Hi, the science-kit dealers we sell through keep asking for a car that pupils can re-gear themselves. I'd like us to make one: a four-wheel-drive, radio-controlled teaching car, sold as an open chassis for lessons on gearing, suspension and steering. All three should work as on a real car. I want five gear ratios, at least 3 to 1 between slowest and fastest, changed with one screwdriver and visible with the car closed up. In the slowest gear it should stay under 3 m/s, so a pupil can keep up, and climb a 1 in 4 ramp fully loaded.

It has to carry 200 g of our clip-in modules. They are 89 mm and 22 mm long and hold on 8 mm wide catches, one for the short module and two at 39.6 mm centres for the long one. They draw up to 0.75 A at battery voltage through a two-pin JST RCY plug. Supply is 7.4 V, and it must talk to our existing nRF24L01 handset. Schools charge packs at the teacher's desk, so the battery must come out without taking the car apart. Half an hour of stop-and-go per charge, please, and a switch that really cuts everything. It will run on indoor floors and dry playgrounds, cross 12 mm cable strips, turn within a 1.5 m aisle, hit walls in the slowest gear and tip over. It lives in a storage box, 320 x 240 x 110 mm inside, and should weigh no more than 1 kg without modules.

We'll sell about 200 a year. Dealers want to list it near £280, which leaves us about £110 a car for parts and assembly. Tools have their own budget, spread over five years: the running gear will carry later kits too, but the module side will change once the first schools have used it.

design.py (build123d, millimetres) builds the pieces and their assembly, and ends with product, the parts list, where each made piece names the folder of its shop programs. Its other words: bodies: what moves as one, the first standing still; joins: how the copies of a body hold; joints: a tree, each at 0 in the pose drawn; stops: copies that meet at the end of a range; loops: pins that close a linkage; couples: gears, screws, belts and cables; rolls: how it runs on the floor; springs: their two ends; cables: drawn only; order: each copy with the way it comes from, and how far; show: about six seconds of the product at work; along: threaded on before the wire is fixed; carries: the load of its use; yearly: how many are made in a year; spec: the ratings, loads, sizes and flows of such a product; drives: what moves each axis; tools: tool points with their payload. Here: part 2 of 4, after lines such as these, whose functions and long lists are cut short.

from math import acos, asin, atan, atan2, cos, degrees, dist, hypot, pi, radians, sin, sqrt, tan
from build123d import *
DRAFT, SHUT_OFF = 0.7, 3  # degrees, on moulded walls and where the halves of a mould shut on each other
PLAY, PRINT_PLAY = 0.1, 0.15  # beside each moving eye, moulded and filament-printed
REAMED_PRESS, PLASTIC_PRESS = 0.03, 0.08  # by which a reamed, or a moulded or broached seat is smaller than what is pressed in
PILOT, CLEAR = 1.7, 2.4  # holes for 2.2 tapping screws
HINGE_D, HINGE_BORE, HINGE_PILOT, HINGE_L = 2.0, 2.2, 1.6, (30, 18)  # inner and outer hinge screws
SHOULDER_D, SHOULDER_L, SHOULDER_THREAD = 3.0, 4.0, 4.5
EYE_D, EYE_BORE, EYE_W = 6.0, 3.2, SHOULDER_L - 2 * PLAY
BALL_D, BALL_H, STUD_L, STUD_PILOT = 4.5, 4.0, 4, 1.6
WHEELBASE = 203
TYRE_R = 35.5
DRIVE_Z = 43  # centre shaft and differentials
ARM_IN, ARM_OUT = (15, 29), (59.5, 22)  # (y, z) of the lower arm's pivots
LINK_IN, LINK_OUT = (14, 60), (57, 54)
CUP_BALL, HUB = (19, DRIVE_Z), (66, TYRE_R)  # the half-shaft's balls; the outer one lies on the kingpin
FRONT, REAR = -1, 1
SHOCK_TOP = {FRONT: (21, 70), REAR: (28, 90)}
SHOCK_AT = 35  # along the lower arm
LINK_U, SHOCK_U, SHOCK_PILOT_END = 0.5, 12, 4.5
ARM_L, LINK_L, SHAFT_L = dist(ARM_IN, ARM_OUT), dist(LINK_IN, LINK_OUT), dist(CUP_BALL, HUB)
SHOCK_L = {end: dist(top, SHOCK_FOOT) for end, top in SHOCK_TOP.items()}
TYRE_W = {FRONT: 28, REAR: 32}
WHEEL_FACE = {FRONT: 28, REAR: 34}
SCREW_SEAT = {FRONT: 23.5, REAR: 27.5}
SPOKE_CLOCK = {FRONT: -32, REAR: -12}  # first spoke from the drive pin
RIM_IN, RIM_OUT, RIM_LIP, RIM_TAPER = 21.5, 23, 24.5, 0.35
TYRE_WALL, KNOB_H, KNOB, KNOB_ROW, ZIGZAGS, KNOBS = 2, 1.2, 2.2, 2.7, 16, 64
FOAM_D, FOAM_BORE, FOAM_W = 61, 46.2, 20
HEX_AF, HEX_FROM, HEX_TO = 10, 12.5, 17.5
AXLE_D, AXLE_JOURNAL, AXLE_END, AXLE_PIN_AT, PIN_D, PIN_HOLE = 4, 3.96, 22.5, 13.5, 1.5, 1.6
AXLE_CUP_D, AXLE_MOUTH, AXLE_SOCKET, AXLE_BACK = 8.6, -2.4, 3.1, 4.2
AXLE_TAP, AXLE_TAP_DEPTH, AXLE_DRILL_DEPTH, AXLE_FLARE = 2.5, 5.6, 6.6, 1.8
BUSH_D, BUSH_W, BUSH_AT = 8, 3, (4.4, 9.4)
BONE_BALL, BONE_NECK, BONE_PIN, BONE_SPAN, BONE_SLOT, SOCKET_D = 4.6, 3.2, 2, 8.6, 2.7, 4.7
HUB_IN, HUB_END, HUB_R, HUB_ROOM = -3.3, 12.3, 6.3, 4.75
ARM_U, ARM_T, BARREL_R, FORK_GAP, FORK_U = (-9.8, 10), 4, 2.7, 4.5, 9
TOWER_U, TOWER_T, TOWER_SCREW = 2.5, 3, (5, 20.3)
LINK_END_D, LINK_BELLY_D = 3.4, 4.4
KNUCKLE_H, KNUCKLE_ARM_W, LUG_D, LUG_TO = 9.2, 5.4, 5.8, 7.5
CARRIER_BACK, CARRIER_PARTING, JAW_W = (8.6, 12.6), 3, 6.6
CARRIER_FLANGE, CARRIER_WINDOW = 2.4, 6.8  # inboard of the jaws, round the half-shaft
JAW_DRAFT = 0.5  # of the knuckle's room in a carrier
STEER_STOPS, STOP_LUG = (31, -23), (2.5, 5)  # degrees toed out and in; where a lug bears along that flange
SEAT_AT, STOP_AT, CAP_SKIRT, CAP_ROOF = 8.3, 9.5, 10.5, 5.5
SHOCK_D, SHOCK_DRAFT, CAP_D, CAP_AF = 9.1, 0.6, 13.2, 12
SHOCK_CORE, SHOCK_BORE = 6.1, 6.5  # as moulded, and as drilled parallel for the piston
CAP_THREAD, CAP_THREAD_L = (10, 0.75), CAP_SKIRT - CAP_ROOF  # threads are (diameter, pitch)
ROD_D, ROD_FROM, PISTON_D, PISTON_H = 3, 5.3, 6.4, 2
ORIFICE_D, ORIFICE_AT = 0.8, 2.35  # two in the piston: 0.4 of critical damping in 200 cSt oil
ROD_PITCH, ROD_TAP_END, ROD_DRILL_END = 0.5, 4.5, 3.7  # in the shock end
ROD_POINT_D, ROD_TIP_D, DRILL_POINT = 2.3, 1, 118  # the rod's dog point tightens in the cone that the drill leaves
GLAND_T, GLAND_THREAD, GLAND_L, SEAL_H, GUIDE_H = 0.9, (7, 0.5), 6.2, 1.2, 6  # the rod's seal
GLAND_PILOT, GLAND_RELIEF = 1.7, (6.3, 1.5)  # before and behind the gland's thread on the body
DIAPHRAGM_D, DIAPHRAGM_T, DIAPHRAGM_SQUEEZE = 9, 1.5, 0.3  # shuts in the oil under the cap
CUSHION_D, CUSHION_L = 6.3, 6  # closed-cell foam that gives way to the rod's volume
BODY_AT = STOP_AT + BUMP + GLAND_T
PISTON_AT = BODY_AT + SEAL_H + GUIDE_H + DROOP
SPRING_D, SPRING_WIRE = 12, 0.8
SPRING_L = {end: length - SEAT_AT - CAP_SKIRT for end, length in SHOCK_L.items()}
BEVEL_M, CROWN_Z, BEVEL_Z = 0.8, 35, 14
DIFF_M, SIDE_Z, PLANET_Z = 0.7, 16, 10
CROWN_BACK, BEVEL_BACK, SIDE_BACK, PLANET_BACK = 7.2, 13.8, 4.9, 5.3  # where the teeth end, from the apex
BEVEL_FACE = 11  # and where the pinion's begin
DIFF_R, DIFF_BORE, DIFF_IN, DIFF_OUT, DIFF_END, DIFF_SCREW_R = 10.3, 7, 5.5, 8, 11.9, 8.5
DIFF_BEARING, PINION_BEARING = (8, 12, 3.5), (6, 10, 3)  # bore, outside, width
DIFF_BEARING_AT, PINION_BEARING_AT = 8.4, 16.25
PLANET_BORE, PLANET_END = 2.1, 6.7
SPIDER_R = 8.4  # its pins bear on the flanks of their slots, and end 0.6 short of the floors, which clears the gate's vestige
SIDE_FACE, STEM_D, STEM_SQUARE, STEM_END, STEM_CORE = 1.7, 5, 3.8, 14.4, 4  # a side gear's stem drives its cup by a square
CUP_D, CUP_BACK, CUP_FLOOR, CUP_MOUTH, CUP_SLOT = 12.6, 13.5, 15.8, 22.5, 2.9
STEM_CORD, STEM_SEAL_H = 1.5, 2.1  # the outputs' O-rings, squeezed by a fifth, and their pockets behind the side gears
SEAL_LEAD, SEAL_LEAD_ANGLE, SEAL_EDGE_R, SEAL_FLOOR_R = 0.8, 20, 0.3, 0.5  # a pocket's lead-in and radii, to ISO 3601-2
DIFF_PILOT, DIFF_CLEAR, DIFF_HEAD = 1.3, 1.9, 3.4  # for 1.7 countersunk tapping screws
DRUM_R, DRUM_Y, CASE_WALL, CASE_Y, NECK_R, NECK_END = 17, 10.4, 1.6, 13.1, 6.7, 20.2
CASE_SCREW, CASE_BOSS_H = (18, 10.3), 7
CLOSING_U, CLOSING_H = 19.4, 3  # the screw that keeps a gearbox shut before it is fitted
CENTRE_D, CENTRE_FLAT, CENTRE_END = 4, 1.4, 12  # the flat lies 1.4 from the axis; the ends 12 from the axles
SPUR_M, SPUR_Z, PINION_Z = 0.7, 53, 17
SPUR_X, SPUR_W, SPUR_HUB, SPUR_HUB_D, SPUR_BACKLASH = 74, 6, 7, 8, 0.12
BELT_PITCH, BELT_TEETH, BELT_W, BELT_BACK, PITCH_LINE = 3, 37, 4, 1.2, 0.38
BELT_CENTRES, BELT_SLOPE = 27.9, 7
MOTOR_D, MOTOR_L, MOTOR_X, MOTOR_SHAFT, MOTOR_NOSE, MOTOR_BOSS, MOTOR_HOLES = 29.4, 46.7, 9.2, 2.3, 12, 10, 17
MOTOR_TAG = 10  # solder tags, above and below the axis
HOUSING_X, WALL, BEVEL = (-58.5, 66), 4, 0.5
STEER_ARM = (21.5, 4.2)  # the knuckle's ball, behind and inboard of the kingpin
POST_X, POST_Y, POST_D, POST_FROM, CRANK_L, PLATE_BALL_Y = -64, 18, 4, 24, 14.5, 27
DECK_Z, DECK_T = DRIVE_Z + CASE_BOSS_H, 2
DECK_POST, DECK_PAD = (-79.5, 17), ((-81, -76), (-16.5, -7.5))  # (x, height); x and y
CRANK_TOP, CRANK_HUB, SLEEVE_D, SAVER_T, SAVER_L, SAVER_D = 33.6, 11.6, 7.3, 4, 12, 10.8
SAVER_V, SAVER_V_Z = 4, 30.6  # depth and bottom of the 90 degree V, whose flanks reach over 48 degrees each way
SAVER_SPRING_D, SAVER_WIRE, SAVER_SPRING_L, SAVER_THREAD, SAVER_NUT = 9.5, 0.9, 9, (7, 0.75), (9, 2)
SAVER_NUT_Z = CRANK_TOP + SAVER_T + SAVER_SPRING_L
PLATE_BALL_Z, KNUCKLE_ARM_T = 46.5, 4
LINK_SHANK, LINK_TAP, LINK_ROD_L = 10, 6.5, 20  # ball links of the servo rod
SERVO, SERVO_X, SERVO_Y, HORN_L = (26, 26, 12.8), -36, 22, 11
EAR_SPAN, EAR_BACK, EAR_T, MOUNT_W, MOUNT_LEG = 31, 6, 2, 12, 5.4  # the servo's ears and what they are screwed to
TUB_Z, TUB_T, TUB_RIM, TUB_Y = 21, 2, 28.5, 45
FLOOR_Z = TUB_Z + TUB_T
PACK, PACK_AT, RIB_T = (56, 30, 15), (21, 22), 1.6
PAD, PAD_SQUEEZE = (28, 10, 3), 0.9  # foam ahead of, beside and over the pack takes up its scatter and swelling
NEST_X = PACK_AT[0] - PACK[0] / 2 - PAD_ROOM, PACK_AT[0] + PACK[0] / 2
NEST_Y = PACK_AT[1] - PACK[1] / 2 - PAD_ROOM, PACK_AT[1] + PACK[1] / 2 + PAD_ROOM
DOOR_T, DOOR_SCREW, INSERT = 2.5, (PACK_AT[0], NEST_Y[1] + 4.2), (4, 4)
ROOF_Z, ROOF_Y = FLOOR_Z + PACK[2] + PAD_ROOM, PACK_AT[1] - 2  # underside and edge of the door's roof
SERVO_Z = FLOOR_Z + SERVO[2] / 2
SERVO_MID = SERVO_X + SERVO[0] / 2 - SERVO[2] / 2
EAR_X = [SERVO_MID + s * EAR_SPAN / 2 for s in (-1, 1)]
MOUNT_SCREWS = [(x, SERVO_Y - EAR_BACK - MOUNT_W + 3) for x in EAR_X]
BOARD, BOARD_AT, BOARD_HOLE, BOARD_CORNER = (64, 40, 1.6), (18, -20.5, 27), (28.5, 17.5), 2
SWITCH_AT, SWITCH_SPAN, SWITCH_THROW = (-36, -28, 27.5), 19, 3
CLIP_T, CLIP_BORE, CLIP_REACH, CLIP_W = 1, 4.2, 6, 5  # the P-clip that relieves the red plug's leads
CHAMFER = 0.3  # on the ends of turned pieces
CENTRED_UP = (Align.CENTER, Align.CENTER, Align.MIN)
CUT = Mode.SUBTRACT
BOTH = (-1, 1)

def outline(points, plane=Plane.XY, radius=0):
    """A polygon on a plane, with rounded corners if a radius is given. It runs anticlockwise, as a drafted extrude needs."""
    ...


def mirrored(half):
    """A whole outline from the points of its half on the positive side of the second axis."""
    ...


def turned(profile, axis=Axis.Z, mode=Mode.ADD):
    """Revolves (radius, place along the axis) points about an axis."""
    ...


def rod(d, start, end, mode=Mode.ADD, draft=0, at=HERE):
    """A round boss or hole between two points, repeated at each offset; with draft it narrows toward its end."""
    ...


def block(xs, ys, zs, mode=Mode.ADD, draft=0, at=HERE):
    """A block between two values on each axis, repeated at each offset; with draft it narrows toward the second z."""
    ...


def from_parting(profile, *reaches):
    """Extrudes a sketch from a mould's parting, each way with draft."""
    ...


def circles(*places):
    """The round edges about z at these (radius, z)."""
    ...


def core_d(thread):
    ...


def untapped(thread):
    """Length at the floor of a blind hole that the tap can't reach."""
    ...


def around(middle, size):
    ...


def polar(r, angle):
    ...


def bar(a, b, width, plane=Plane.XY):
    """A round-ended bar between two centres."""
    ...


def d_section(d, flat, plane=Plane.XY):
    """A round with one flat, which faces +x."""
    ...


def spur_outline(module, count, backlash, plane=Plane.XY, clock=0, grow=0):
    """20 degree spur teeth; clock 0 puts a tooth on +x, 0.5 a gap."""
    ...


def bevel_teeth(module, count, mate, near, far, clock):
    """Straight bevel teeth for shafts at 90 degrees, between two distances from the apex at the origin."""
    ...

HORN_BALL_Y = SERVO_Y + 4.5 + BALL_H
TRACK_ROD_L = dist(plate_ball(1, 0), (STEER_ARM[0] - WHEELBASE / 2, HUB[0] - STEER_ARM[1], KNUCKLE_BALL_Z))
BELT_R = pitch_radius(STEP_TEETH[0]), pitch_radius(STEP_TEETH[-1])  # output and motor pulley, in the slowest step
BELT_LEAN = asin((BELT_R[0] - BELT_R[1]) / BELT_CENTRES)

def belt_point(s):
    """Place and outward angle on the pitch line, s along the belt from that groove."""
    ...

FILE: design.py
def make_deck():
    """Ties the steering posts to the front gear case, and carries the body post."""
    nose, top = CASE_SCREW[0] - WHEELBASE / 2, DECK_T
    with BuildPart() as p:
        extrude(outline(mirrored([(nose - 2.3, 16.5), (-68, 25), (HOUSING_X[0] - 1, 25)]), radius=1.5), DECK_T)
        for s in BOTH:
            for a, b in (((-84, 15.4), (-68, 23.4)), ((-78, 12), (-61, 8))):
                extrude(bar((a[0], s * a[1]), (b[0], s * b[1]), 1.4, Plane.XY.offset(top)), 1.5)
            rod(CLEAR, (nose, s * CASE_SCREW[1], 0), (nose, s * CASE_SCREW[1], top), CUT)
            rod(CLEAR, (POST_X, s * POST_Y, 0), (POST_X, s * POST_Y, top), CUT)
        # Oblong pad, a straight rib and a bow rib behind it, and the domed body post with its shoulder
        (x, height), (xs, ys) = DECK_POST, DECK_PAD
        block(xs, ys, (top, top + 2.4))
        block((xs[1] + 1, xs[1] + 2.2), (ys[0], -ys[0]), (top, top + 2))
        with BuildSketch(Plane.XY.offset(top)):
            SlotArc(ThreePointArc((-65, -12), (-70, 0), (-65, 12), mode=Mode.PRIVATE), 1.2)
        extrude(amount=1.5)
        rod(6.4, (x, 0, top), (x, 0, height - 6), draft=DRAFT)
        rod(4.4, (x, 0, height - 6), (x, 0, height), draft=DRAFT)
        fillet(p.edges().group_by(Axis.Z)[-1], 1.8)
        rod(3, (x, 0, 0), (x, 0, height - 7.5), CUT, DRAFT)
    return p.part


def make_servo_mount():
    """A bridge over the servo: the ears are screwed to its legs, and the legs to the tub's floor."""
    face, top, room = SERVO_Y - EAR_BACK, FLOOR_Z + SERVO[2] + PRINT_PLAY, SERVO[0] + 2 * PRINT_PLAY
    with BuildPart() as p:
        block(around(SERVO_MID, room + 2 * MOUNT_LEG), (face - MOUNT_W, face), (FLOOR_Z, top + 2.4))
        block(around(SERVO_MID, room), (face - MOUNT_W, face), (FLOOR_Z, top), CUT)
        rod(PILOT, (0, face, SERVO_Z), (0, face - 6, SERVO_Z), CUT, at=[(x, 0) for x in EAR_X])
        rod(PILOT, (0, 0, FLOOR_Z), (0, 0, FLOOR_Z + 9), CUT, at=MOUNT_SCREWS)
    return p.part


def make_door():
    """Shuts the battery in from the side and from above; it comes off with one screw from below."""
    xs, face = (NEST_X[0] + 2 * PRINT_PLAY, NEST_X[1] - 2 * PRINT_PLAY), NEST_Y[1]
    with BuildPart() as p:
        block(xs, (face, face + DOOR_T), (FLOOR_Z, ROOF_Z))
        block(around(PACK_AT[0], PAD[0] + 12), (ROOF_Y, face + DOOR_T), (ROOF_Z, ROOF_Z + DOOR_T))
        block(xs, (face, TUB_Y - 0.3), (FLOOR_Z, TUB_RIM))
        chamfer(p.edges().filter_by(Axis.Y).group_by(Axis.Z)[0], RIB_T / 2)  # clears the radius at the foot of the nest's rib
        rod(2 * INSERT[0], (*DOOR_SCREW, FLOOR_Z), (*DOOR_SCREW, FLOOR_Z + 9))
        rod(INSERT[0], (*DOOR_SCREW, FLOOR_Z), (*DOOR_SCREW, FLOOR_Z + INSERT[1] + 1.5), CUT)
    return p.part


def make_pad():
    """Self-adhesive foam round the battery."""
    with BuildPart() as p:
        Box(*PAD, align=CENTRED_UP)
    return p.part


def case_half(way):
    """Half a gear case about the axle, above (1) or below (-1) the plane of the shafts."""
    seat, lip = DIFF_BEARING[1] / 2, DIFF_END + PLAY
    room, wall = DRUM_R - CASE_WALL, DRUM_Y - CASE_WALL
    back = Axis((0, 0, 0), (-1, 0, 0))
    nest, lean = PINION_BEARING[1] / 2, 0.2
    drum = [(0, CASE_Y - lean), (seat + CASE_WALL, CASE_Y - 2 * lean), (seat + CASE_WALL, DRUM_Y),
            (DRUM_R - 1, DRUM_Y - lean), (DRUM_R, DRUM_Y - 1.2)]
    turned(mirrored(drum), Axis.Y)
    turned([(0, 10), (NECK_R, 10), (NECK_R, NECK_END - lean), (0, NECK_END)], back)
    block((-30, 30), (-30, 30), (0, -30 * way), CUT)
    for u in BOTH:
        for s in BOTH:
            x, y = u * CASE_SCREW[0], s * CASE_SCREW[1]
            rod(4.8, (x, y, 0), (x, y, way * CASE_BOSS_H), draft=DRAFT)
            block((u * 14, x), (s * 7, y), (0, way * 3))
            rod(CLEAR, (x, y, 0), (x, y, way * CASE_BOSS_H), CUT)
    height, hole = (CLOSING_H, CLEAR) if way > 0 else (CASE_BOSS_H, PILOT)
    rod(4.8, (CLOSING_U, 0, 0), (CLOSING_U, 0, way * height), draft=DRAFT)
    block((14, CLOSING_U), around(0, 3), (0, way * CLOSING_H))
    rod(hole, (CLOSING_U, 0, 0), (CLOSING_U, 0, way * height), CUT)
    # Room for the differential, seats and lips of the three ball bearings
    with BuildSketch() as inside:
        add(outline(mirrored([(0, CASE_Y + 1), (seat - 1, CASE_Y + 1), (seat - 1, lip), (seat, lip), (seat, wall), (room, wall - lean)])))
        fillet(inside.vertices().group_by(Axis.X)[-1], CASE_WALL / 2)
    revolve(inside.sketch, Axis.Y, mode=CUT)
    turned([(0, 10), (7.1, 10), (7.1, 14.4), (nest - 0.6, 15.3), (nest - 0.6, PINION_BEARING_AT - 0.05),
            (nest, PINION_BEARING_AT - 0.05), (nest, PINION_BEARING_AT + PINION_BEARING[2]),
            (nest - 1, PINION_BEARING_AT + PINION_BEARING[2]), (nest - 1, NECK_END + 1), (0, NECK_END + 1)], back, CUT)


def make_gear_case():
    with BuildPart() as p:
        case_half(-1)
        rod(3.1, (0, 0, 0.8 - DRUM_R), (0, 0, TUB_Z + 0.4 - DRIVE_Z), draft=DRAFT)  # peg in the tub's floor
    return p.part


def make_gear_cover():
    face = TOWER_U + TOWER_T
    with BuildPart() as p:
        for s in BOTH:  # lugs for the shock tower
            y, z = s * TOWER_SCREW[0], TOWER_SCREW[1]
            block((face - 0.1, face + 7), around(y, 4.6), (10, z + 2.4), draft=DRAFT)
            rod(PILOT, (face - 1, y, z), (face + 7, y, z), CUT)
        case_half(1)
    return p.part


def make_tower(end):
    """On the axle's frame: a plate across the gear cover, with a horn for each shock."""
    horn = SHOCK_TOP[end][0], SHOCK_TOP[end][1] - DRIVE_Z
    link = LINK_IN[0], LINK_IN[1] - DRIVE_Z
    crest, back = max(horn[1] - 7, 24), TOWER_U + TOWER_T
    half = [(DRUM_R + 0.2, DRUM_Y + 0.4), (link[1] - 3.2, DRUM_Y + 0.4), (link[1] - 3.2, link[0] + 3),
            (link[1] + 2, link[0] + 4), (horn[1] - 2, horn[0] + 2), (horn[1] + 2.6, horn[0] - 1), (crest, horn[0] - 12)]
    with BuildPart() as p:
        with BuildSketch(Plane.YZ.offset(TOWER_U)):
            add(outline([(y, z) for z, y in mirrored(half)], radius=1.2))
            with Locations(*[(s * horn[0], horn[1]) for s in BOTH]):
                Circle(3.2)
            if end == REAR:
                add(outline([(y, z) for z, y in mirrored([(27, 11), (crest - 5, 15)])], radius=2), mode=CUT)
        extrude(amount=TOWER_T)
        for s in BOTH:
            for (y, z), d, to in ((horn, 6, SHOCK_U - SHOULDER_L / 2), (link, 5, back + 2)):
                rod(d, (back, s * y, z), (to, s * y, z), draft=DRAFT)
                rod(PILOT, (TOWER_U, s * y, z), (to, s * y, z), CUT)
            rod(CLEAR, (TOWER_U, s * TOWER_SCREW[0], TOWER_SCREW[1]), (back, s * TOWER_SCREW[0], TOWER_SCREW[1]), CUT)
    return p.part


# ---------------------------------------------------------------- Driveline
CENTRE_L = WHEELBASE - 2 * CENTRE_END
PINION_TAIL = WHEELBASE / 2 - SPUR_X - SPUR_HUB - PLAY  # where a bevel pinion's shank ends, from the axle
CENTRE_FLATS = [PINION_TAIL - CENTRE_END + PLAY + hub for hub in (0, SPUR_HUB)]  # front and rear


def make_centre_shaft():
    with BuildPart() as p:
        Cylinder(CENTRE_D / 2, CENTRE_L, align=CENTRED_UP)
        chamfer(p.edges().filter_by(GeomType.CIRCLE), CHAMFER)
        for zs in ((0, CENTRE_FLATS[0]), (CENTRE_L - CENTRE_FLATS[1], CENTRE_L)):
            block((CENTRE_FLAT, CENTRE_D), around(0, CENTRE_D), zs, CUT)
    return p.part


def make_spur():
    """Pressed onto the centre shaft's flat, against its shoulder; the hub keeps the rim off the gear case's posts."""
    with BuildPart() as p:
        extrude(spur_outline(SPUR_M, SPUR_Z, SPUR_BACKLASH, clock=0.5), SPUR_W)
        rod(SPUR_HUB_D, (0, 0, SPUR_W), (0, 0, SPUR_HUB))
        extrude(d_section(CENTRE_D - PLASTIC_PRESS, CENTRE_FLAT), SPUR_HUB, mode=CUT)
    return p.part


def make_bevel_pinion():
    """Apex at the origin."""
    with BuildPart() as p:
        bevel_teeth(BEVEL_M, BEVEL_Z, CROWN_Z, BEVEL_FACE, BEVEL_BACK, 0.5)
        turned([(0, BEVEL_BACK), (3.6, BEVEL_BACK), (3.55, PINION_BEARING_AT), (PINION_BEARING[0] / 2, PINION_BEARING_AT),
                (PINION_BEARING[0] / 2, PINION_BEARING_AT + PINION_BEARING[2]), (2.9, PINION_TAIL), (0, PINION_TAIL)])
        # The drafted bore closes on the centre shaft's end
        mouth = d_section(CENTRE_D + 2 * PLAY, CENTRE_FLAT + PLAY, Plane.XY.offset(PINION_TAIL))
        extrude(mouth, BEVEL_FACE - PINION_TAIL, taper=0.55, mode=CUT)
    return p.part


def diff_hub(way):
    """The journal at one end of a differential, with the bore and O-ring seat of its output."""
    r, bore = DIFF_BEARING[0] / 2, STEM_D / 2 + PLAY
    hub = [(0, DIFF_OUT), (r + 0.6, DIFF_OUT), (r + 0.6, DIFF_BEARING_AT), (r, DIFF_BEARING_AT), (r, DIFF_END - 0.5),
           (r - 0.1, DIFF_END), (0, DIFF_END)]
    pocket, floor = bore - 0.05 + 0.8 * STEM_CORD, DIFF_IN + STEM_SEAL_H
    mouth, land = pocket + SEAL_LEAD * tan(radians(SEAL_LEAD_ANGLE)), DIFF_IN + SEAL_LEAD
    hole = [(0, DIFF_IN), (mouth, DIFF_IN), (pocket, land), (pocket, floor), (bore + 0.05, floor), (bore, DIFF_END), (0, DIFF_END)]
    turned([(x, way * z) for x, z in hub])
    turned([(x, way * z) for x, z in hole], mode=CUT)
    fillet(circles((mouth, way * DIFF_IN), (pocket, way * land)), SEAL_EDGE_R)
    fillet(circles((pocket, way * floor)), SEAL_FLOOR_R)


DIFF_SCREWS = [polar(DIFF_SCREW_R, radians(45 + 90 * k)) for k in range(4)]


def make_crown():
    """Crown gear and lid of the differential case."""
    rim = BEVEL_M * CROWN_Z / 2 + 0.3
    with BuildPart() as p:
        bevel_teeth(BEVEL_M, CROWN_Z, BEVEL_Z, 3, CROWN_BACK, 0)
        turned([(DIFF_R + 0.6, 2), (rim - 0.1, 2), (rim, CROWN_BACK), (0, CROWN_BACK), (0, DIFF_IN), (DIFF_R + 0.1, DIFF_IN),
                (DIFF_R + 0.6, 4.6)], mode=Mode.INTERSECT)
        rod(2 * rim, (0, 0, CROWN_BACK), (0, 0, DIFF_OUT))
        diff_hub(1)
        with Locations(*[(x, y, DIFF_OUT) for x, y in DIFF_SCREWS]):
            CounterSinkHole(DIFF_CLEAR / 2, DIFF_HEAD / 2, counter_sink_angle=90)
    return p.part


def make_diff_case():
    with BuildPart() as p:
        rod(2 * DIFF_R, (0, 0, DIFF_IN), (0, 0, -DIFF_OUT), draft=DRAFT)
        rod(2 * DIFF_BORE + 0.2, (0, 0, DIFF_IN), (0, 0, -DIFF_IN), CUT, DRAFT)
        for size in ((18.2, 2.35), (2.35, 18.2)):  # slots for the spider
            block(around(0, size[0]), around(0, size[1]), (DIFF_IN, -DIFF_IN), CUT, DRAFT)
        diff_hub(-1)
        for x, y in DIFF_SCREWS:
            rod(DIFF_PILOT, (x, y, DIFF_IN), (x, y, -1.5), CUT)
    return p.part


def make_side_gear():
    """Its stem runs in the differential's journal and ends in a square."""
    back, stem, shoulder = DIFF_IN - PLAY, STEM_D / 2, DIFF_END + PLAY
    with BuildPart() as p:
        bevel_teeth(DIFF_M, SIDE_Z, PLANET_Z, SIDE_FACE, SIDE_BACK, 0.5)
        turned([(0, 2.4), (3.3, 2.4), (3.8, SIDE_FACE), (5.7, SIDE_FACE), (5.75, SIDE_BACK), (0, SIDE_BACK)], mode=Mode.INTERSECT)
        turned([(0, SIDE_FACE), (1.6, SIDE_FACE), (2, 2.4), (2, SIDE_BACK), (5, SIDE_BACK), (5, back), (stem + 0.06, back),
                (stem, shoulder), (stem - 0.1, STEM_END - 0.4), (stem - 0.5, STEM_END), (0, STEM_END)])
        with PolarLocations(STEM_SQUARE / 2 + 1, 4), Locations((0, 0, shoulder)):
            Box(2, STEM_D, STEM_END - shoulder, align=CENTRED_UP, mode=CUT)
        rod(DIFF_PILOT + 0.1, (0, 0, STEM_END), (0, 0, STEM_CORE), CUT, 0.6)
    return p.part


def make_planet():
    with BuildPart() as p:
        bevel_teeth(DIFF_M, PLANET_Z, SIDE_Z, 3.9, PLANET_BACK, 0.5)
        turned([(0, PLANET_BACK), (2.55, PLANET_BACK), (2.5, 6.3), (1.4, PLANET_END), (0, PLANET_END)])
        rod(PLANET_BORE, (0, 0, 3.9), (0, 0, PLANET_END), CUT)
    return p.part


def make_spider():
    """Carries the four planets."""
    with BuildPart() as p:
        with BuildSketch():
            RegularPolygon(3.8, 8, major_radius=False, rotation=22.5)
        extrude(amount=1.2, both=True)
        rod(2, (-SPIDER_R, 0, 0), (SPIDER_R, 0, 0))
        rod(2, (0, -SPIDER_R, 0), (0, SPIDER_R, 0))
    return p.part


def make_cup():
    """A differential's output, measured from the car's middle; a screw in its floor draws it onto the side gear's square."""
    r, back = CUP_D / 2, DIFF_END + PLAY
    with BuildPart() as p:
        turned([(0, back), (4.1, back), (4.2, CUP_BACK - 0.1), (r, CUP_BACK), (r - 0.1, CUP_MOUTH - 0.6), (r - 0.7, CUP_MOUTH),
                (0, CUP_MOUTH)])
        turned([(0, CUP_FLOOR), (SOCKET_D / 2, CUP_FLOOR), (SOCKET_D / 2 + 0.07, CUP_MOUTH - 1.4),
                (SOCKET_D / 2 + 0.7, CUP_MOUTH), (0, CUP_MOUTH)], mode=CUT)
        block(around(0, BONE_SPAN + 1.6), around(0, CUP_SLOT), (CUP_MOUTH, CUP_FLOOR), CUT, DRAFT)
        block(around(0, STEM_SQUARE + 0.05), around(0, STEM_SQUARE + 0.05), (back, STEM_END), CUT)
        with Locations((0, 0, CUP_FLOOR)):
            CounterSinkHole(DIFF_CLEAR / 2, DIFF_HEAD / 2, counter_sink_angle=90)
    return p.part


def make_half_shaft():
    """A dogbone along y, its pins along z."""
    neck = BONE_NECK / 2
    with BuildPart() as p:
        turned([(0, 0), (neck, 0), (neck, 5), (2, 8), (2, SHAFT_L - 8), (neck, SHAFT_L - 5), (neck, SHAFT_L),
                (0, SHAFT_L)], Axis.Y)
        for y in (0, SHAFT_L):
            with Locations(Location((0, y, 0), (0, 90, 0))):
                Sphere(BONE_BALL / 2)
            rod(BONE_PIN, (0, y, -BONE_SPAN / 2), (0, y, BONE_SPAN / 2))
    return p.part


def make_stub_axle():
    cup, shank, socket = AXLE_CUP_D / 2, AXLE_JOURNAL / 2, SOCKET_D / 2
    with BuildPart() as p:
        turned([(0, AXLE_SOCKET), (socket, AXLE_SOCKET), (socket, AXLE_MOUTH + AXLE_FLARE), (socket + AXLE_FLARE, AXLE_MOUTH),
                (cup, AXLE_MOUTH), (cup, AXLE_BACK), (shank, AXLE_BACK), (shank, AXLE_END - CHAMFER),
                (shank - CHAMFER, AXLE_END), (0, AXLE_END)])
        block(around(0, AXLE_CUP_D), around(0, BONE_SLOT), (AXLE_MOUTH, AXLE_SOCKET), CUT)
        rod(PIN_HOLE, (-cup, 0, AXLE_PIN_AT), (cup, 0, AXLE_PIN_AT), CUT)
        rod(AXLE_TAP, (0, 0, AXLE_END), (0, 0, AXLE_END - AXLE_TAP_DEPTH), CUT)
        rod(AXLE_TAP - 0.45, (0, 0, AXLE_END), (0, 0, AXLE_END - AXLE_DRILL_DEPTH), CUT)
    return p.part


# ---------------------------------------------------------------- Suspension
LOWER = ARM_OUT[0] - HUB[0], ARM_OUT[1] - HUB[1]  # the hub's two pivots, from the outer ball
UPPER = LINK_OUT[0] - HUB[0], LINK_OUT[1] - HUB[1]


def make_lower_arm():
    """Inner pivot along x through the origin; turned over, it serves the other side."""
    gap, boss = FORK_GAP + 1.5 * PLAY, SHOCK_U - SHOULDER_L / 2
    with BuildPart() as p:
        with BuildSketch():
            Polygon((ARM_U[0], 0), (ARM_U[1], 0), (ARM_U[1], 17), (8, 21), (8, 32), (FORK_U, 38), (FORK_U, ARM_L),
                    (gap, ARM_L), (gap, ARM_L - 4), (-gap, ARM_L - 4), (-gap, ARM_L), (-FORK_U, ARM_L), (ARM_U[0], 18),
                    align=None)
            add(outline([(-5.5, 3.6), (5.5, 3.6), (2, 10.6), (-2, 10.6)], radius=1.2), mode=CUT)
            add(outline([(-1.5, 18), (1.5, 18), (4.4, 30), (-5, 30)], radius=1.2), mode=CUT)
            with Locations((-5, 13.8), (5.2, 13.8), (-2.5, 35.5)):
                Circle(2.2, mode=CUT)
        extrude(amount=ARM_T / 2, both=True)
        for (a, b), y in ((ARM_U, 0), ((-FORK_U, -gap), ARM_L), ((gap, FORK_U), ARM_L), ((SHOCK_PILOT_END, boss), SHOCK_AT)):
            rod(2 * BARREL_R, (a, y, 0), (b, y, 0))
        rod(HINGE_BORE, (ARM_U[0], 0, 0), (ARM_U[1], 0, 0), CUT)
        rod(HINGE_BORE, (gap, ARM_L, 0), (FORK_U, ARM_L, 0), CUT)
        rod(HINGE_PILOT, (ARM_U[0], ARM_L, 0), (-gap, ARM_L, 0), CUT)
        rod(PILOT, (boss, SHOCK_AT, 0), (SHOCK_PILOT_END, SHOCK_AT, 0), CUT)
    return p.part


def eye(y=0):
    """A pivot eye for a shoulder screw, along x."""
    rod(EYE_D, (-EYE_W / 2, y, 0), (EYE_W / 2, y, 0))
    rod(EYE_BORE, (-EYE_W / 2, y, 0), (EYE_W / 2, y, 0), CUT)


def make_upper_link():
    with BuildPart() as p:
        with BuildSketch():
            with BuildLine():
                ends = (LINK_END_D / 2, 0), (LINK_END_D / 2, LINK_L)
                ThreePointArc(ends[0], (LINK_BELLY_D / 2, LINK_L / 2), ends[1])
                Polyline(ends[1], (0, LINK_L), (0, 0), ends[0])
            make_face()
        revolve(axis=Axis.Y)
        eye()
        eye(LINK_L)
    return p.part


def hub_barrel():
    turned([(0, HUB_IN), (HUB_R, HUB_IN), (HUB_R - 0.1, 3.4), (HUB_R - 0.7, HUB_END), (0, HUB_END)], Axis.Y)


HUB_WEB = BUSH_AT[0] + BUSH_W, BUSH_AT[1]


def hub_bore(mode=CUT):
    """Room for the axle's cup, and the seats into which two bushes are pressed."""
    r = (BUSH_D - PLASTIC_PRESS) / 2
    turned([(0, HUB_IN), (HUB_ROOM + 0.1, HUB_IN), (HUB_ROOM, BUSH_AT[0] + 0.2), (r, BUSH_AT[0] + 0.2), (r, HUB_WEB[0]),
            (3, HUB_WEB[0]), (3, HUB_WEB[1]), (r, HUB_WEB[1]), (r, HUB_END), (0, HUB_END)], Axis.Y, mode)


def rear_hub_side():
    """A rear hub's two legs seen along the pivots: one ends in the lower arm's fork, the other in the upper link's lug."""
    with BuildSketch(Plane.YZ) as side:
        add(outline([(HUB_IN, -6.5), (-8.3, -11.8), (-4.6, -15.3), (3.4, -5), (3.4, 5), (-6.9, 20.3), (-11.1, 16.7), (HUB_IN, 6.5)]))
        for pivot_at, r in ((LOWER, BARREL_R), (UPPER, LUG_D / 2)):
            with Locations(pivot_at):
                Circle(r)
    return side.sketch


def make_rear_hub(hand, drilled=True):
    """Origin at the half-shaft's outer ball, and drafted along the axle; hand 1 has the wheel at +y."""
    foot, bottom, top = FORK_GAP + 0.05, LOWER[1] - 2 * BARREL_R, UPPER[1] + LUG_D
    front = [(-foot, bottom), (foot, bottom), (foot, 1), (LUG_TO, 8), (LUG_TO, top), (TOWER_U - 0.04, top), (TOWER_U - 0.04, 14),
             (-foot + 1, 4), (-foot, 1)]
    with BuildPart() as p:
        extrude(outline(front, Plane.XZ.offset(LUG_D / 2 + PLAY - UPPER[0])), -2 * HUB_END, taper=DRAFT)
        extrude(rear_hub_side(), 2 * LUG_TO, both=True, mode=Mode.INTERSECT)
        hub_barrel()
        hub_bore()
        if drilled:
            for pivot_at, d in ((LOWER, HINGE_BORE), (UPPER, PILOT)):
                rod(d, (-LUG_TO, *pivot_at), (LUG_TO, *pivot_at), CUT)
        if hand < 0:
            mirror(about=Plane.XZ, mode=Mode.REPLACE)
    return p.part


JAW_Z = KNUCKLE_H + PLAY, KNUCKLE_H + SHOULDER_L - PLAY


def make_carrier(hand, drilled=True):
    """The C that carries a front knuckle on its kingpins; hand 1 has the wheel at +y."""
    (inner, outer), side, (back, end) = JAW_Z, JAW_W / 2, CARRIER_BACK
    flange, parting = -side - CARRIER_FLANGE, Plane.YZ.offset(CARRIER_PARTING)
    hem = LOWER[1] + BARREL_R + 0.4  # the flange stops above the lower arm's fork
    with BuildPart() as p:
        from_parting(outline([(side, -outer), (side, outer), (flange, outer), (flange, hem), (-side, hem), (-side, -outer)], parting),
                     end - CARRIER_PARTING, -FORK_GAP - CARRIER_PARTING)
        chamfer(p.edges().filter_by(Axis.Z).group_by(Axis.X)[0].sort_by(Axis.Y)[-1], 2.5)
        # The foot ends in the barrel that the lower arm forks round
        with BuildSketch(parting) as foot:
            add(outline([(-side, hem + 1), (flange + 0.2, hem + 1), (-8.2, -11.5), (-4.7, -15.4), (0.3 - side, 0.2 - outer)]))
            with Locations(LOWER):
                Circle(BARREL_R)
        from_parting(foot.sketch, FORK_GAP - CARRIER_PARTING, -FORK_GAP - CARRIER_PARTING)
        rod(HINGE_BORE, (-FORK_GAP, *LOWER), (FORK_GAP, *LOWER), CUT)
        # Lug for the upper link's screw
        with BuildSketch(Plane.YZ.offset(TOWER_U)) as lug:
            add(bar((-4, 11), UPPER, 4.4))
            with Locations(UPPER):
                Circle(LUG_D / 2)
        from_parting(lug.sketch, LUG_TO - TOWER_U)
        rod(PILOT, (TOWER_U, *UPPER), (LUG_TO, *UPPER), CUT)
        # The knuckle's room between the jaws, and the half-shaft's window in the flange
        room = [(2 * side, inner), (-side, inner), (-side, CARRIER_WINDOW), (2 * flange, CARRIER_WINDOW)]
        extrude(outline(mirrored(room), Plane.YZ.offset(back)), -back - FORK_GAP, taper=-JAW_DRAFT, mode=CUT)
        if drilled:
            rod(EYE_BORE, (0, 0, -outer), (0, 0, outer), CUT)
        if hand < 0:
            mirror(about=Plane.XZ, mode=Mode.REPLACE)
    return p.part


def make_knuckle():
    """Turned over, it serves the other side."""
    ball, half = (-STEER_ARM[0], -STEER_ARM[1]), KNUCKLE_ARM_T / 2
    with BuildPart() as p:
        hub_barrel()
        from_parting(bar((-6, 1), ball, KNUCKLE_ARM_W), half, -half)
        rod(STUD_PILOT, (*ball, -half), (*ball, half), CUT)
        for s in BOTH:
            rod(5.8, (0, 0, s * 4), (0, 0, s * KNUCKLE_H), draft=DRAFT)
        # Steering stops: just past full lock, a lug beside each kingpin meets the carrier's flange
        flange = JAW_W / 2 + CARRIER_WINDOW * tan(radians(DRAFT))
        for way, angle in zip(BOTH, STEER_STOPS):
            face = [(way * x, -flange - (CARRIER_BACK[0] - way * x) * tan(radians(JAW_DRAFT))) for x in STOP_LUG]
            lug = outline([(0, 0), *face, (way * STOP_LUG[1], 0)], Plane.XY.rotated((0, 0, -angle)))
            from_parting(lug, KNUCKLE_H, -KNUCKLE_H)
        rod(PILOT, (0, 0, -KNUCKLE_H), (0, 0, KNUCKLE_H), CUT)
        hub_bore()
    return p.part


def shock_body_length(end):
    return SHOCK_L[end] - BODY_AT - CAP_ROOF - untapped(CAP_THREAD)


BODY_THREAD_L = CAP_THREAD_L - untapped(CAP_THREAD)


def make_shock_body(end, machined=True):
    """Filled with silicone oil before the cap goes on. Threaded above for the cap, below for the gland on the rod's O-ring."""
    top, grow, r = shock_body_length(end), tan(radians(SHOCK_DRAFT)), ROD_D / 2
    neck, floor = top - BODY_THREAD_L, SEAL_H + GUIDE_H
    with BuildPart() as p:
        turned([(0, GLAND_L), (SHOCK_D / 2, GLAND_L), (SHOCK_D / 2 + neck * grow, neck), (0, neck)])
        rod(CAP_THREAD[0], (0, 0, neck), (0, 0, top))
        rod(GLAND_THREAD[0], (0, 0, GLAND_L), (0, 0, GLAND_PILOT))
        rod(core_d(GLAND_THREAD) - PLAY, (0, 0, GLAND_PILOT), (0, 0, 0))
        if machined:
            rod(SHOCK_BORE, (0, 0, floor), (0, 0, top), CUT)
            root, start = GLAND_RELIEF[0] / 2, GLAND_L - GLAND_RELIEF[1]
            turned([(root, start), (SHOCK_D, start), (SHOCK_D, GLAND_L), (root, GLAND_L)], mode=CUT)
        turned([(0, 0), (r + 0.8, 0), (r + 0.8, SEAL_H), (r + 0.08, SEAL_H), (r + 0.08, floor), (SHOCK_CORE / 2, floor),
                (SHOCK_CORE / 2 + (top - floor) * grow, top), (0, top)], mode=CUT)
    return p.part


def make_gland(tapped=True):
    r, mouth = SHOCK_D / 2, GLAND_L - PLAY
    with BuildPart() as p:
        turned([(0, -GLAND_T), (r - 0.5, -GLAND_T), (r - 0.1, 0.4 - GLAND_T), (r, mouth), (0, mouth)])
        rod(ROD_D + 0.25, (0, 0, -GLAND_T), (0, 0, 0), CUT)
        rod(core_d(GLAND_THREAD) + PLAY, (0, 0, mouth), (0, 0, 0), CUT, SHOCK_DRAFT)
        if tapped:
            rod(GLAND_THREAD[0], (0, 0, untapped(GLAND_THREAD)), (0, 0, mouth), CUT)
    return p.part

def make_shock_cap(tapped=True):
    r = CAP_D / 2
    with BuildPart() as p:
        rod(EYE_D, (-EYE_W / 2, 0, 0), (EYE_W / 2, 0, 0))
        fillet(p.edges().filter_by(GeomType.CIRCLE), 0.7)
        turned([(0, -CAP_SKIRT), (r, -CAP_SKIRT), (r, -CAP_ROOF - 0.4), (r - 1.4, -4.2), (1.6, -3.3), (1.6, -2), (0, -2)])
        with BuildSketch():
            RegularPolygon(CAP_AF / 2, 6, major_radius=False, rotation=30)
        extrude(amount=CAP_SKIRT, both=True, mode=Mode.INTERSECT)
        rod(EYE_BORE, (-EYE_W / 2, 0, 0), (EYE_W / 2, 0, 0), CUT)
        rod(core_d(CAP_THREAD), (0, 0, -CAP_SKIRT), (0, 0, -CAP_ROOF), CUT)
        if tapped:
            rod(CAP_THREAD[0], (0, 0, -CAP_SKIRT), (0, 0, -CAP_ROOF - untapped(CAP_THREAD)), CUT)
    return p.part


def make_diaphragm():
    """The cap squeezes it onto the body's rim."""
    with BuildPart() as p:
        Cylinder(DIAPHRAGM_D / 2, DIAPHRAGM_T, align=CENTRED_UP)
    return p.part


def make_cushion():
    """Hangs under the diaphragm."""
    with BuildPart() as p:
        Cylinder(CUSHION_D / 2, CUSHION_L, align=CENTRED_UP)
    return p.part


def rod_seat(d):
    """(radius, place) on the cone at the floor of the shock end's hole, where it is d across."""
    return d / 2, ROD_DRILL_END - (ROD_D - ROD_PITCH - d) / 2 / tan(radians(DRILL_POINT / 2))


def make_shock_end(tapped=True):
    """Lower eye and spring seat."""
    r = SPRING_D / 2
    with BuildPart() as p:
        turned([(0, 2), (1.8, 2), (1.8, 3), (2.7, 3.6), (3, 6), (r, SEAT_AT - 1), (r, SEAT_AT),
                (r - SPRING_WIRE - 0.1, SEAT_AT), (r - SPRING_WIRE - 0.1, STOP_AT), (0, STOP_AT)])
        eye()
        rod(ROD_D - ROD_PITCH - (0 if tapped else 0.4), (0, 0, STOP_AT), (0, 0, ROD_DRILL_END), CUT)
        if tapped:
            rod(ROD_D, (0, 0, STOP_AT), (0, 0, ROD_TAP_END), CUT)
            turned([rod_seat(0), rod_seat(ROD_D - ROD_PITCH), (0, ROD_DRILL_END)], mode=CUT)
    return p.part


# The rod's dog point, from its flat tip to the start of the thread
ROD_TIP = rod_seat(ROD_TIP_D)[1]
ROD_POINT = [rod_seat(ROD_TIP_D), rod_seat(ROD_POINT_D), (ROD_POINT_D / 2, ROD_FROM),
             (ROD_D / 2, ROD_FROM + (ROD_D - ROD_POINT_D) / 2)]


def make_shock_rod():
    """Rod and piston in one, measured from the lower eye."""
    r = ROD_D / 2
    with BuildPart() as p:
        turned([(0, ROD_TIP), *ROD_POINT, (r, PISTON_AT), (PISTON_D / 2, PISTON_AT),
                (PISTON_D / 2, PISTON_AT + PISTON_H), (0, PISTON_AT + PISTON_H)])
        rod(ORIFICE_D, (0, 0, PISTON_AT), (0, 0, PISTON_AT + PISTON_H), CUT, at=[(s * ORIFICE_AT, 0) for s in BOTH])
    return p.part


def ring(outside, inside, length):
    with BuildPart() as p:
        Cylinder(outside / 2, length, align=CENTRED_UP)
        Cylinder(inside / 2, length, align=CENTRED_UP, mode=CUT)
    return p.part


def make_shock_spring(end):
    return ring(SPRING_D, SPRING_D - 2 * SPRING_WIRE, SPRING_L[end])


# ---------------------------------------------------------------- Wheels
def make_hex():
    """Takes the axle's drive pin and turns the rim."""
    with BuildPart() as p:
        with BuildSketch(Plane.XY.offset(HEX_FROM)):
            RegularPolygon(HEX_AF / 2, 6, major_radius=False)
            Circle(AXLE_D / 2 + 0.03, mode=CUT)
            with Locations((HEX_AF, 0)):  # one corner is cut back, so that the gate's vestige on it clears the rim's socket
                Rectangle(HEX_AF, HEX_AF, mode=CUT)
        extrude(amount=HEX_TO - HEX_FROM)
        block(around(0, 8.3), around(0, PIN_D + 0.1), (HEX_FROM, AXLE_PIN_AT + PIN_D / 2), CUT)
    return p.part


def make_rim(end):
    face, seat = WHEEL_FACE[end], SCREW_SEAT[end]
    back, under, top = face - TYRE_W[end], face - 3.3, face - 0.3
    with BuildPart() as p:
        turned([(RIM_IN + RIM_TAPER, back), (RIM_OUT - RIM_TAPER, back), (RIM_OUT, face - 2), (RIM_LIP, face - 2),
                (RIM_LIP - 0.05, face - 0.5), (RIM_LIP - 0.6, face), (RIM_IN + 0.4, face), (RIM_IN + 0.05, top),
                (RIM_IN, face - 2)])
        # Three spokes with hollow flanks and a row of chevrons on each
        with BuildSketch(Plane.XY.offset(under)):
            Circle(RIM_IN + 0.5)
            with BuildSketch(mode=CUT):
                with PolarLocations(9.3 + 27, 3, SPOKE_CLOCK[end] + 60):
                    Circle(27)
        extrude(amount=top - under)
        with BuildSketch(Plane.XY.offset(top)):
            for r, half in ((9, 3.6), (12, 2.8), (15, 2.2), (18, 1.8)):
                with PolarLocations(r, 3, SPOKE_CLOCK[end]):
                    Polygon((-0.7, half), (0.5, half), (1.4, 0), (0.5, -half), (-0.7, -half), (0.1, 0), align=None)
        extrude(amount=-0.9, mode=CUT)
        # Hub: a well round the screw's boss outside, the hexagon socket inside
        rod(16.2, (0, 0, under), (0, 0, HEX_FROM + 0.8), draft=DRAFT)
        turned([(0, top), (6.5, top), (6.1, HEX_TO + 2.2), (3.6, HEX_TO + 2.2), (3.45, seat), (0, seat)], mode=CUT)
        with BuildSketch(Plane.XY.offset(HEX_FROM + 0.8)):
            RegularPolygon(HEX_AF / 2 + 0.1, 6, major_radius=False)
        extrude(amount=HEX_TO - HEX_FROM - 0.8, taper=DRAFT, mode=CUT)
        rod(AXLE_D + 0.15, (0, 0, HEX_TO), (0, 0, AXLE_END + 0.2), CUT, DRAFT)
        rod(2.9, (0, 0, AXLE_END), (0, 0, seat), CUT, DRAFT)
    return p.part


def make_tyre(end):
    """About z, its outer face at +z. One pitch of the tread is built, then patterned."""
    half, crown, pitch = TYRE_W[end] / 2, TYRE_R - KNOB_H, 360 / ZIGZAGS
    tread, edge = (crown - 1, half - 6.5), (crown - 4, half - 0.8)  # ends of the shoulder, (radius, z)
    bead, inner_bead = RIM_OUT + 0.03, RIM_OUT - RIM_TAPER + 0.04
    with BuildPart() as sector:
        with BuildSketch(Plane.XZ):
            with BuildLine():
                ThreePointArc((tread[0], -tread[1]), (crown, 0), tread)
                for s in BOTH:
                    RadiusArc((tread[0], s * tread[1]), (edge[0], s * edge[1]), -14 * s)
                    RadiusArc((edge[0], s * edge[1]), (RIM_LIP + 0.1, s * (half - 0.3)), -12 * s)
                inside = [(RIM_OUT + 1.5, half - 4), (RIM_LIP + 2, half - 2.4), (edge[0] - 1.2, half - 2.4),
                          (tread[0] - TYRE_WALL, tread[1] - 0.4), (crown - TYRE_WALL - 0.2, 2)]
                Polyline((RIM_LIP + 0.1, half - 0.3), (RIM_LIP + 0.1, half - 2), (bead, half - 2), (bead, half - 4),
                         *mirrored(inside), (inner_bead + 0.05, 4 - half), (inner_bead, 0.3 - half), (RIM_LIP + 0.1, 0.3 - half))
            make_face()
        revolve(axis=Axis.Z, revolution_arc=pitch)
        # Staggered knobs on the crown
        rows, each = int((tread[1] - 1) / KNOB_ROW), KNOBS // ZIGZAGS
        with Locations(*[Rot(0, 0, pitch * (k + row % 2 / 2) / each)
                         * Pos(crown - (crown - tread[0]) * (row * KNOB_ROW / tread[1]) ** 2, 0, row * KNOB_ROW)
                         for row in range(-rows, rows + 1) for k in range(each + 1 - row % 2)]):
            Box(2 * KNOB_H, KNOB, KNOB)
        # A zigzag rib on each shoulder, a pin in its bay, a small rib on the side wall
        middle = radians(pitch / 2)
        for s in BOTH:
            peak = Vector(*polar(tread[0] + 0.2, middle), s * (tread[1] + 0.6))
            out = Vector(*polar(0.9, middle), s * 0.42).normalized()
            for angle in (0, 2 * middle):
                foot = Vector(*polar(edge[0] + 0.5, angle), s * (edge[1] - 0.6))
                run = (foot - peak).normalized()
                with Locations(Plane((peak + foot) / 2, x_dir=run, z_dir=out - run * out.dot(run))):
                    Box((foot - peak).length + 0.8, 1.1, 2.2)
            with Locations(Plane((*polar(edge[0] + 1.2, middle), s * (edge[1] - 1.7)), z_dir=out)):
                Cylinder(0.7, 2.2)
            with Locations(Rot(0, 0, pitch / 2) * Pos(edge[0] - 1.8, 0, s * (half - 0.4))):
                Box(2.2, 1.1, 1.4)
        extrude(outline([(0, 0), (50, 0), polar(50, 2 * middle)]), half + 2, both=True, mode=Mode.INTERSECT)
    cuts = [Plane.XZ.rotated((0, 0, angle)) for angle in (0, pitch)]
    skin = [face for face in sector.faces() if not any(all(cut.contains(v, 1e-4) for v in face.vertices()) for cut in cuts)]
    with BuildPart() as p:
        add(Solid(Shell([face.rotate(Axis.Z, k * pitch) for k in range(ZIGZAGS) for face in skin])).fix(), clean=False)
    return p.part


def make_foam():
    """Tyre insert."""
    return ring(FOAM_D, FOAM_BORE, FOAM_W)


# ---------------------------------------------------------------- Steering
def make_crank():
    """Turns on a steering post, its arm toward -x. The saver sits in its V until a knock lifts it up a flank."""
    under, top = CRANK_TOP - SHOULDER_THREAD, DECK_Z - PLAY
    with BuildPart() as p:
        from_parting(bar((0, 0), (-CRANK_L, 0), 5.4, Plane.XY.offset(under)), SHOULDER_THREAD)
        rod(CRANK_HUB, (0, 0, under), (0, 0, SAVER_V_Z + SAVER_V), draft=DRAFT)
        extrude(outline([(0, SAVER_V_Z), *[(s * SAVER_V, SAVER_V_Z + SAVER_V) for s in BOTH]], Plane.XZ), CRANK_HUB, both=True, mode=CUT)
        rod(6.4, (0, 0, under), (0, 0, POST_FROM + PLAY), draft=DRAFT)
        rod(SLEEVE_D, (0, 0, SAVER_V_Z), (0, 0, SAVER_NUT_Z - 1), draft=0.55)
        rod(SAVER_THREAD[0], (0, 0, SAVER_NUT_Z - 1), (0, 0, top))
        middle = (POST_FROM + top) / 2
        turned([(0, POST_FROM), (POST_D / 2 + 0.22, POST_FROM), (POST_D / 2 + PLAY, middle), (POST_D / 2 + 0.22, top),
                (0, top)], mode=CUT)
        rod(PILOT, (-CRANK_L, 0, under), (-CRANK_L, 0, CRANK_TOP), CUT)
    return p.part


def make_saver():
    """The servo saver's arm, toward +y."""
    keel = SAVER_V_Z - CRANK_TOP
    under = keel + SAVER_V + PRINT_PLAY
    with BuildPart() as p:
        rod(SAVER_D, (0, 0, keel + 0.3), (0, 0, SAVER_T))
        for s in BOTH:
            extrude(outline([(0, keel), (s * (under - keel), under), (s * SAVER_D, under), (s * SAVER_D, keel)], Plane.XZ),
                    SAVER_D, both=True, mode=CUT)
        extrude(bar((0, 0), (0, SAVER_L), 5.4, Plane.XY.offset(under)), SAVER_T - under)
        rod(5.4, (0, SAVER_L, 0), (0, SAVER_L, under))
        rod(SLEEVE_D + 0.3, (0, 0, keel), (0, 0, SAVER_T), CUT)
        rod(STUD_PILOT, (0, SAVER_L, 0), (0, SAVER_L, SAVER_T), CUT)
    return p.part


def make_saver_spring():
    return ring(SAVER_SPRING_D, SAVER_SPRING_D - 2 * SAVER_WIRE, SAVER_SPRING_L)


def make_steering_plate():
    top, thickness = PLATE_BALL_Z - BALL_H - CRANK_TOP - PRINT_PLAY, SHOULDER_L - 2 * PRINT_PLAY
    with BuildPart() as p:
        with BuildSketch():
            add(bar((0.6, -POST_Y), (0.6, POST_Y), 4))
            for s in BOTH:
                add(bar((0, s * POST_Y), (0, s * PLATE_BALL_Y), 5.8))
        extrude(amount=thickness)
        for s in BOTH:
            rod(5.2, (0, s * PLATE_BALL_Y, thickness), (0, s * PLATE_BALL_Y, top))
            rod(STUD_PILOT, (0, s * PLATE_BALL_Y, 0), (0, s * PLATE_BALL_Y, top), CUT)
            rod(SHOULDER_D + 2 * PRINT_PLAY, (0, s * POST_Y, 0), (0, s * POST_Y, thickness), CUT)
    return p.part


END_D, END_W, END_MOUTH = 7, 2.6, BALL_D - 0.3


def ball_eye(y=0):
    """A ring that snaps over a ball stud along z."""
    with Locations((0, y, 0)):
        Cylinder(END_D / 2, END_W)
        Sphere(BALL_D / 2 + 0.04, mode=CUT)
        Cylinder(END_MOUTH / 2, END_W, mode=CUT)


def make_track_rod():
    middle = TRACK_ROD_L / 2
    half = [(0, 2.8), (1.2, 2.8), (2, 5), (2, 9), (1.5, 9.6), (1.5, middle - 1.6), (2, middle - 1.2)]
    with BuildPart() as p:
        turned([*half, *[(r, TRACK_ROD_L - y) for r, y in reversed(half)]], Axis.Y)
        ball_eye()
        ball_eye(TRACK_ROD_L)
    return p.part


def make_board():
    """Receiver and speed controller."""
    with BuildPart() as p:
        with BuildSketch():
            RectangleRounded(*BOARD[:2], BOARD_CORNER)
            with GridLocations(2 * BOARD_HOLE[0], 2 * BOARD_HOLE[1], 2, 2):
                Circle(CLEAR / 2, mode=CUT)
        extrude(amount=BOARD[2])
    return p.part


# ---------------------------------------------------------------- Bought parts
def cross_recess(top, size):
    for xs, ys in ((size, size / 4.5), (size / 4.5, size)):
        block(around(0, xs), around(0, ys), (top, top - size / 3), CUT)


def pan_screw(d, length, head, height, shoulder=None):
    """A cross-recessed pan head on z = 0, with a shoulder (diameter, length) if it has one."""
    with BuildPart() as p:
        Cylinder(head / 2, height, align=CENTRED_UP)
        fillet(p.edges().group_by(Axis.Z)[-1], height / 2)
        turned([(0, 0), (d / 2, 0), (d / 2, 0.3 - length), (d / 2 - 0.3, -length), (0, -length)])
        if shoulder:
            rod(shoulder[0], (0, 0, 0), (0, 0, -shoulder[1]))
        cross_recess(height, head / 2)
    return p.part


def countersunk_screw(d, length, head):
    with BuildPart() as p:
        turned([(0, 0), (head / 2, 0), (d / 2, (d - head) / 2), (d / 2, 0.3 - length), (d / 2 - 0.3, -length), (0, -length)])
        cross_recess(0, head / 2)
    return p.part


def set_screw(d, length):
    with BuildPart() as p:
        turned([(0, 0), (d / 2, 0), (d / 2, 0.4 - length), (d / 2 - 0.4, -length), (0, -length)])
        with BuildSketch():
            RegularPolygon(d / 4, 6, major_radius=False)
        extrude(amount=-1.4, mode=CUT)
    return p.part


def nut(d, flats, height):
    with BuildPart() as p:
        with BuildSketch():
            RegularPolygon(flats / 2, 6, major_radius=False)
            Circle(d / 2, mode=CUT)
        extrude(amount=height)
    return p.part


def make_insert():
    with BuildPart() as p:
        rod(INSERT[0], (0, 0, 0), (0, 0, -INSERT[1]))
        rod(3, (0, 0, 0), (0, 0, -INSERT[1]), CUT)
    return p.part


def dowel(d, length):
    with BuildPart() as p:
        Cylinder(d / 2, length, align=CENTRED_UP)
        chamfer(p.edges().filter_by(GeomType.CIRCLE), d / 10)
    return p.part


def o_ring(bore, cord):
    with BuildPart() as p:
        Torus((bore + cord) / 2, cord / 2)
    return p.part


def inner_ring(size):
    return ring(size[0] + (size[1] - size[0]) / 3, size[0], size[2])


def outer_ring(size, flange=None):
    with BuildPart() as p:
        rod(size[1], (0, 0, 0), (0, 0, size[2]))
        if flange:
            rod(flange[0], (0, 0, 0), (0, 0, flange[1]))
        rod(size[0] + (size[1] - size[0]) / 3 + 0.1, (0, 0, 0), (0, 0, size[2]), CUT)
    return p.part


def make_ball_stud():
    with BuildPart() as p:
        with BuildSketch():
            RegularPolygon(2, 6, major_radius=False)
        extrude(amount=1)
        rod(2, (0, 0, -STUD_L), (0, 0, BALL_H))
        with Locations((0, 0, BALL_H)):
            Sphere(BALL_D / 2)
    return p.part


def make_ball_link():
    with BuildPart() as p:
        turned([(0, 2.8), (1.2, 2.8), (2, 4), (2, LINK_SHANK), (0, LINK_SHANK)], Axis.Y)
        ball_eye()
        rod(2, (0, LINK_SHANK, 0), (0, LINK_SHANK - LINK_TAP, 0), CUT)
    return p.part


def make_post():
    with BuildPart() as p:
        rod(POST_D, (0, 0, 0), (0, 0, DECK_Z - POST_FROM))
        for z in (0, DECK_Z - POST_FROM - 6):
            rod(2, (0, 0, z), (0, 0, z + 6), CUT)
    return p.part


def make_motor_can():
    """390 size: front face on z = 0, x upward."""
    r = MOTOR_D / 2
    with BuildPart() as p:
        rod(MOTOR_D, (0, 0, 0), (0, 0, -MOTOR_L))
        fillet(p.edges().filter_by(GeomType.CIRCLE), 1)
        rod(MOTOR_BOSS, (0, 0, 0), (0, 0, 3))
        rod(MOTOR_D - 3, (0, 0, -MOTOR_L), (0, 0, -MOTOR_L - 1.3))
        rod(8, (0, 0, -MOTOR_L), (0, 0, -MOTOR_L - 3.3))
        rod(21, (0, 0, -5), (0, 0, 4 - MOTOR_L), CUT)
        rod(MOTOR_SHAFT + 0.05, (0, 0, 3), (0, 0, -MOTOR_L - 3.3), CUT)
        for s in BOTH:
            rod(2.5, (0, s * MOTOR_HOLES / 2, 0), (0, s * MOTOR_HOLES / 2, -4), CUT)
            block(around(s * MOTOR_TAG, 0.5), around(0, 2.8), (-MOTOR_L, -MOTOR_L - 5))  # solder tags
            rod(5, (*polar(s * 9, radians(88)), -34), (*polar(s * (r + 1), radians(88)), -34), CUT)  # cooling holes
        with Locations(*[Pos(0, 0, -4.5) * at for at in PolarLocations(r, 4, 25)]):  # lanced magnet stops
            Box(2.4, 4.4, 1.5, mode=CUT)
        with Locations(*[Pos(0, 0, -MOTOR_L) * at for at in PolarLocations(r, 2, 57)]):  # notches that hold the end cap
            Box(2.4, 2.4, 3, mode=CUT)
    return p.part


def make_motor_rotor():
    with BuildPart() as p:
        rod(MOTOR_SHAFT, (0, 0, MOTOR_NOSE), (0, 0, -MOTOR_L - 4))
        rod(20, (0, 0, -5.2), (0, 0, -31))
        rod(7, (0, 0, -31), (0, 0, 4.2 - MOTOR_L))
    return p.part


def make_belt():
    with BuildPart() as p:
        with BuildSketch():
            for rise, mode in ((BELT_BACK - PITCH_LINE, Mode.ADD), (-PITCH_LINE, CUT)):
                big, small = (r + rise for r in BELT_R)
                lean = pi / 2 - BELT_LEAN
                a, b = polar(big, lean), (BELT_CENTRES + small * cos(lean), small * sin(lean))
                with BuildLine():
                    Line(a, b)
                    ThreePointArc(b, (BELT_CENTRES + small, 0), (b[0], -b[1]))
                    Line((b[0], -b[1]), (a[0], -a[1]))
                    ThreePointArc((a[0], -a[1]), (-big, 0), a)
                make_face(mode=mode)
            teeth = [belt_point(k * BELT_PITCH) for k in range(BELT_TEETH)]
            with Locations(*[Location(at, degrees(angle)) * Pos(-PITCH_LINE - 0.25, 0) for at, angle in teeth]):
                Circle(0.8)
        extrude(amount=BELT_W)
    return p.part


def make_servo_case():
    """Lies on its side; origin on the output's axis, in the face that it leaves toward +y."""
    back = SERVO[0] - SERVO[2] / 2
    with BuildPart() as p:
        block((-SERVO[2] / 2, back), (-SERVO[1], 0), around(0, SERVO[2]))
        fillet(p.edges().filter_by(Axis.Y), 1)
        block((-SERVO[2] / 2 - 4.5, back + 4.5), (-EAR_BACK, EAR_T - EAR_BACK), around(0, SERVO[2] - 1.5))  # mounting ears
        rod(CLEAR, (0, -EAR_BACK, 0), (0, EAR_T - EAR_BACK, 0), CUT, at=[(x - SERVO_X, 0) for x in EAR_X])
        rod(10, (0, 0, 0), (0, 1, 0))
        rod(4.9, (0, 1, 0), (0, -4, 0), CUT)
    return p.part


def make_servo_horn():
    face = HORN_BALL_Y - BALL_H - SERVO_Y
    with BuildPart() as p:
        rod(4.8, (0, -3.9, 0), (0, face, 0))
        rod(7, (0, 1.2, 0), (0, face, 0))
        extrude(bar((0, 0), (0, HORN_L), 5, Plane.XZ.offset(-face)), face - 1.2)
        rod(STUD_PILOT, (0, 0, HORN_L), (0, face, HORN_L), CUT)
    return p.part


def make_pack():
    with BuildPart() as p:
        Box(*PACK, align=CENTRED_UP)
        fillet(p.edges().filter_by(Axis.X), 2)
    return p.part


def make_switch_body():
    with BuildPart() as p:
        extrude(bar((-SWITCH_SPAN / 2, 0), (SWITCH_SPAN / 2, 0), 5.6), 0.6)
        block(around(0, 13), around(0, 7), (0, 6))
        block(around(0, 6 + SWITCH_THROW), around(0, 4.2), (0.6, 3), CUT)
        block(around(0, 3.2 + SWITCH_THROW), around(0, 3.2), (0, 0.6), CUT)
        for s in BOTH:
            rod(CLEAR, (s * SWITCH_SPAN / 2, 0, 0), (s * SWITCH_SPAN / 2, 0, 0.6), CUT)
            block(around(s * 3, 0.6), around(0, 2), (6, 9))
    return p.part


def make_switch_slider():
    with BuildPart() as p:
        block(around(0, 6), around(0, 4.1), (0.65, 2.95))
        block(around(0, 3), around(0, 3), (0.65, -8))
    return p.part


def make_clip():
    """Origin under its screw hole, its loop along y."""
    centre = CLIP_BORE / 2 + CLIP_T
    ends = [(CLIP_REACH, s * CLIP_W / 2, centre) for s in BOTH]
    with BuildPart() as p:
        block((-2.8, CLIP_REACH), around(0, CLIP_W), (0, 2 * CLIP_T))
        rod(2 * centre, *ends)
        rod(CLIP_BORE, *ends, CUT)
        rod(CLEAR, (0, 0, 0), (0, 0, 2 * CLIP_T), CUT)
    return p.part
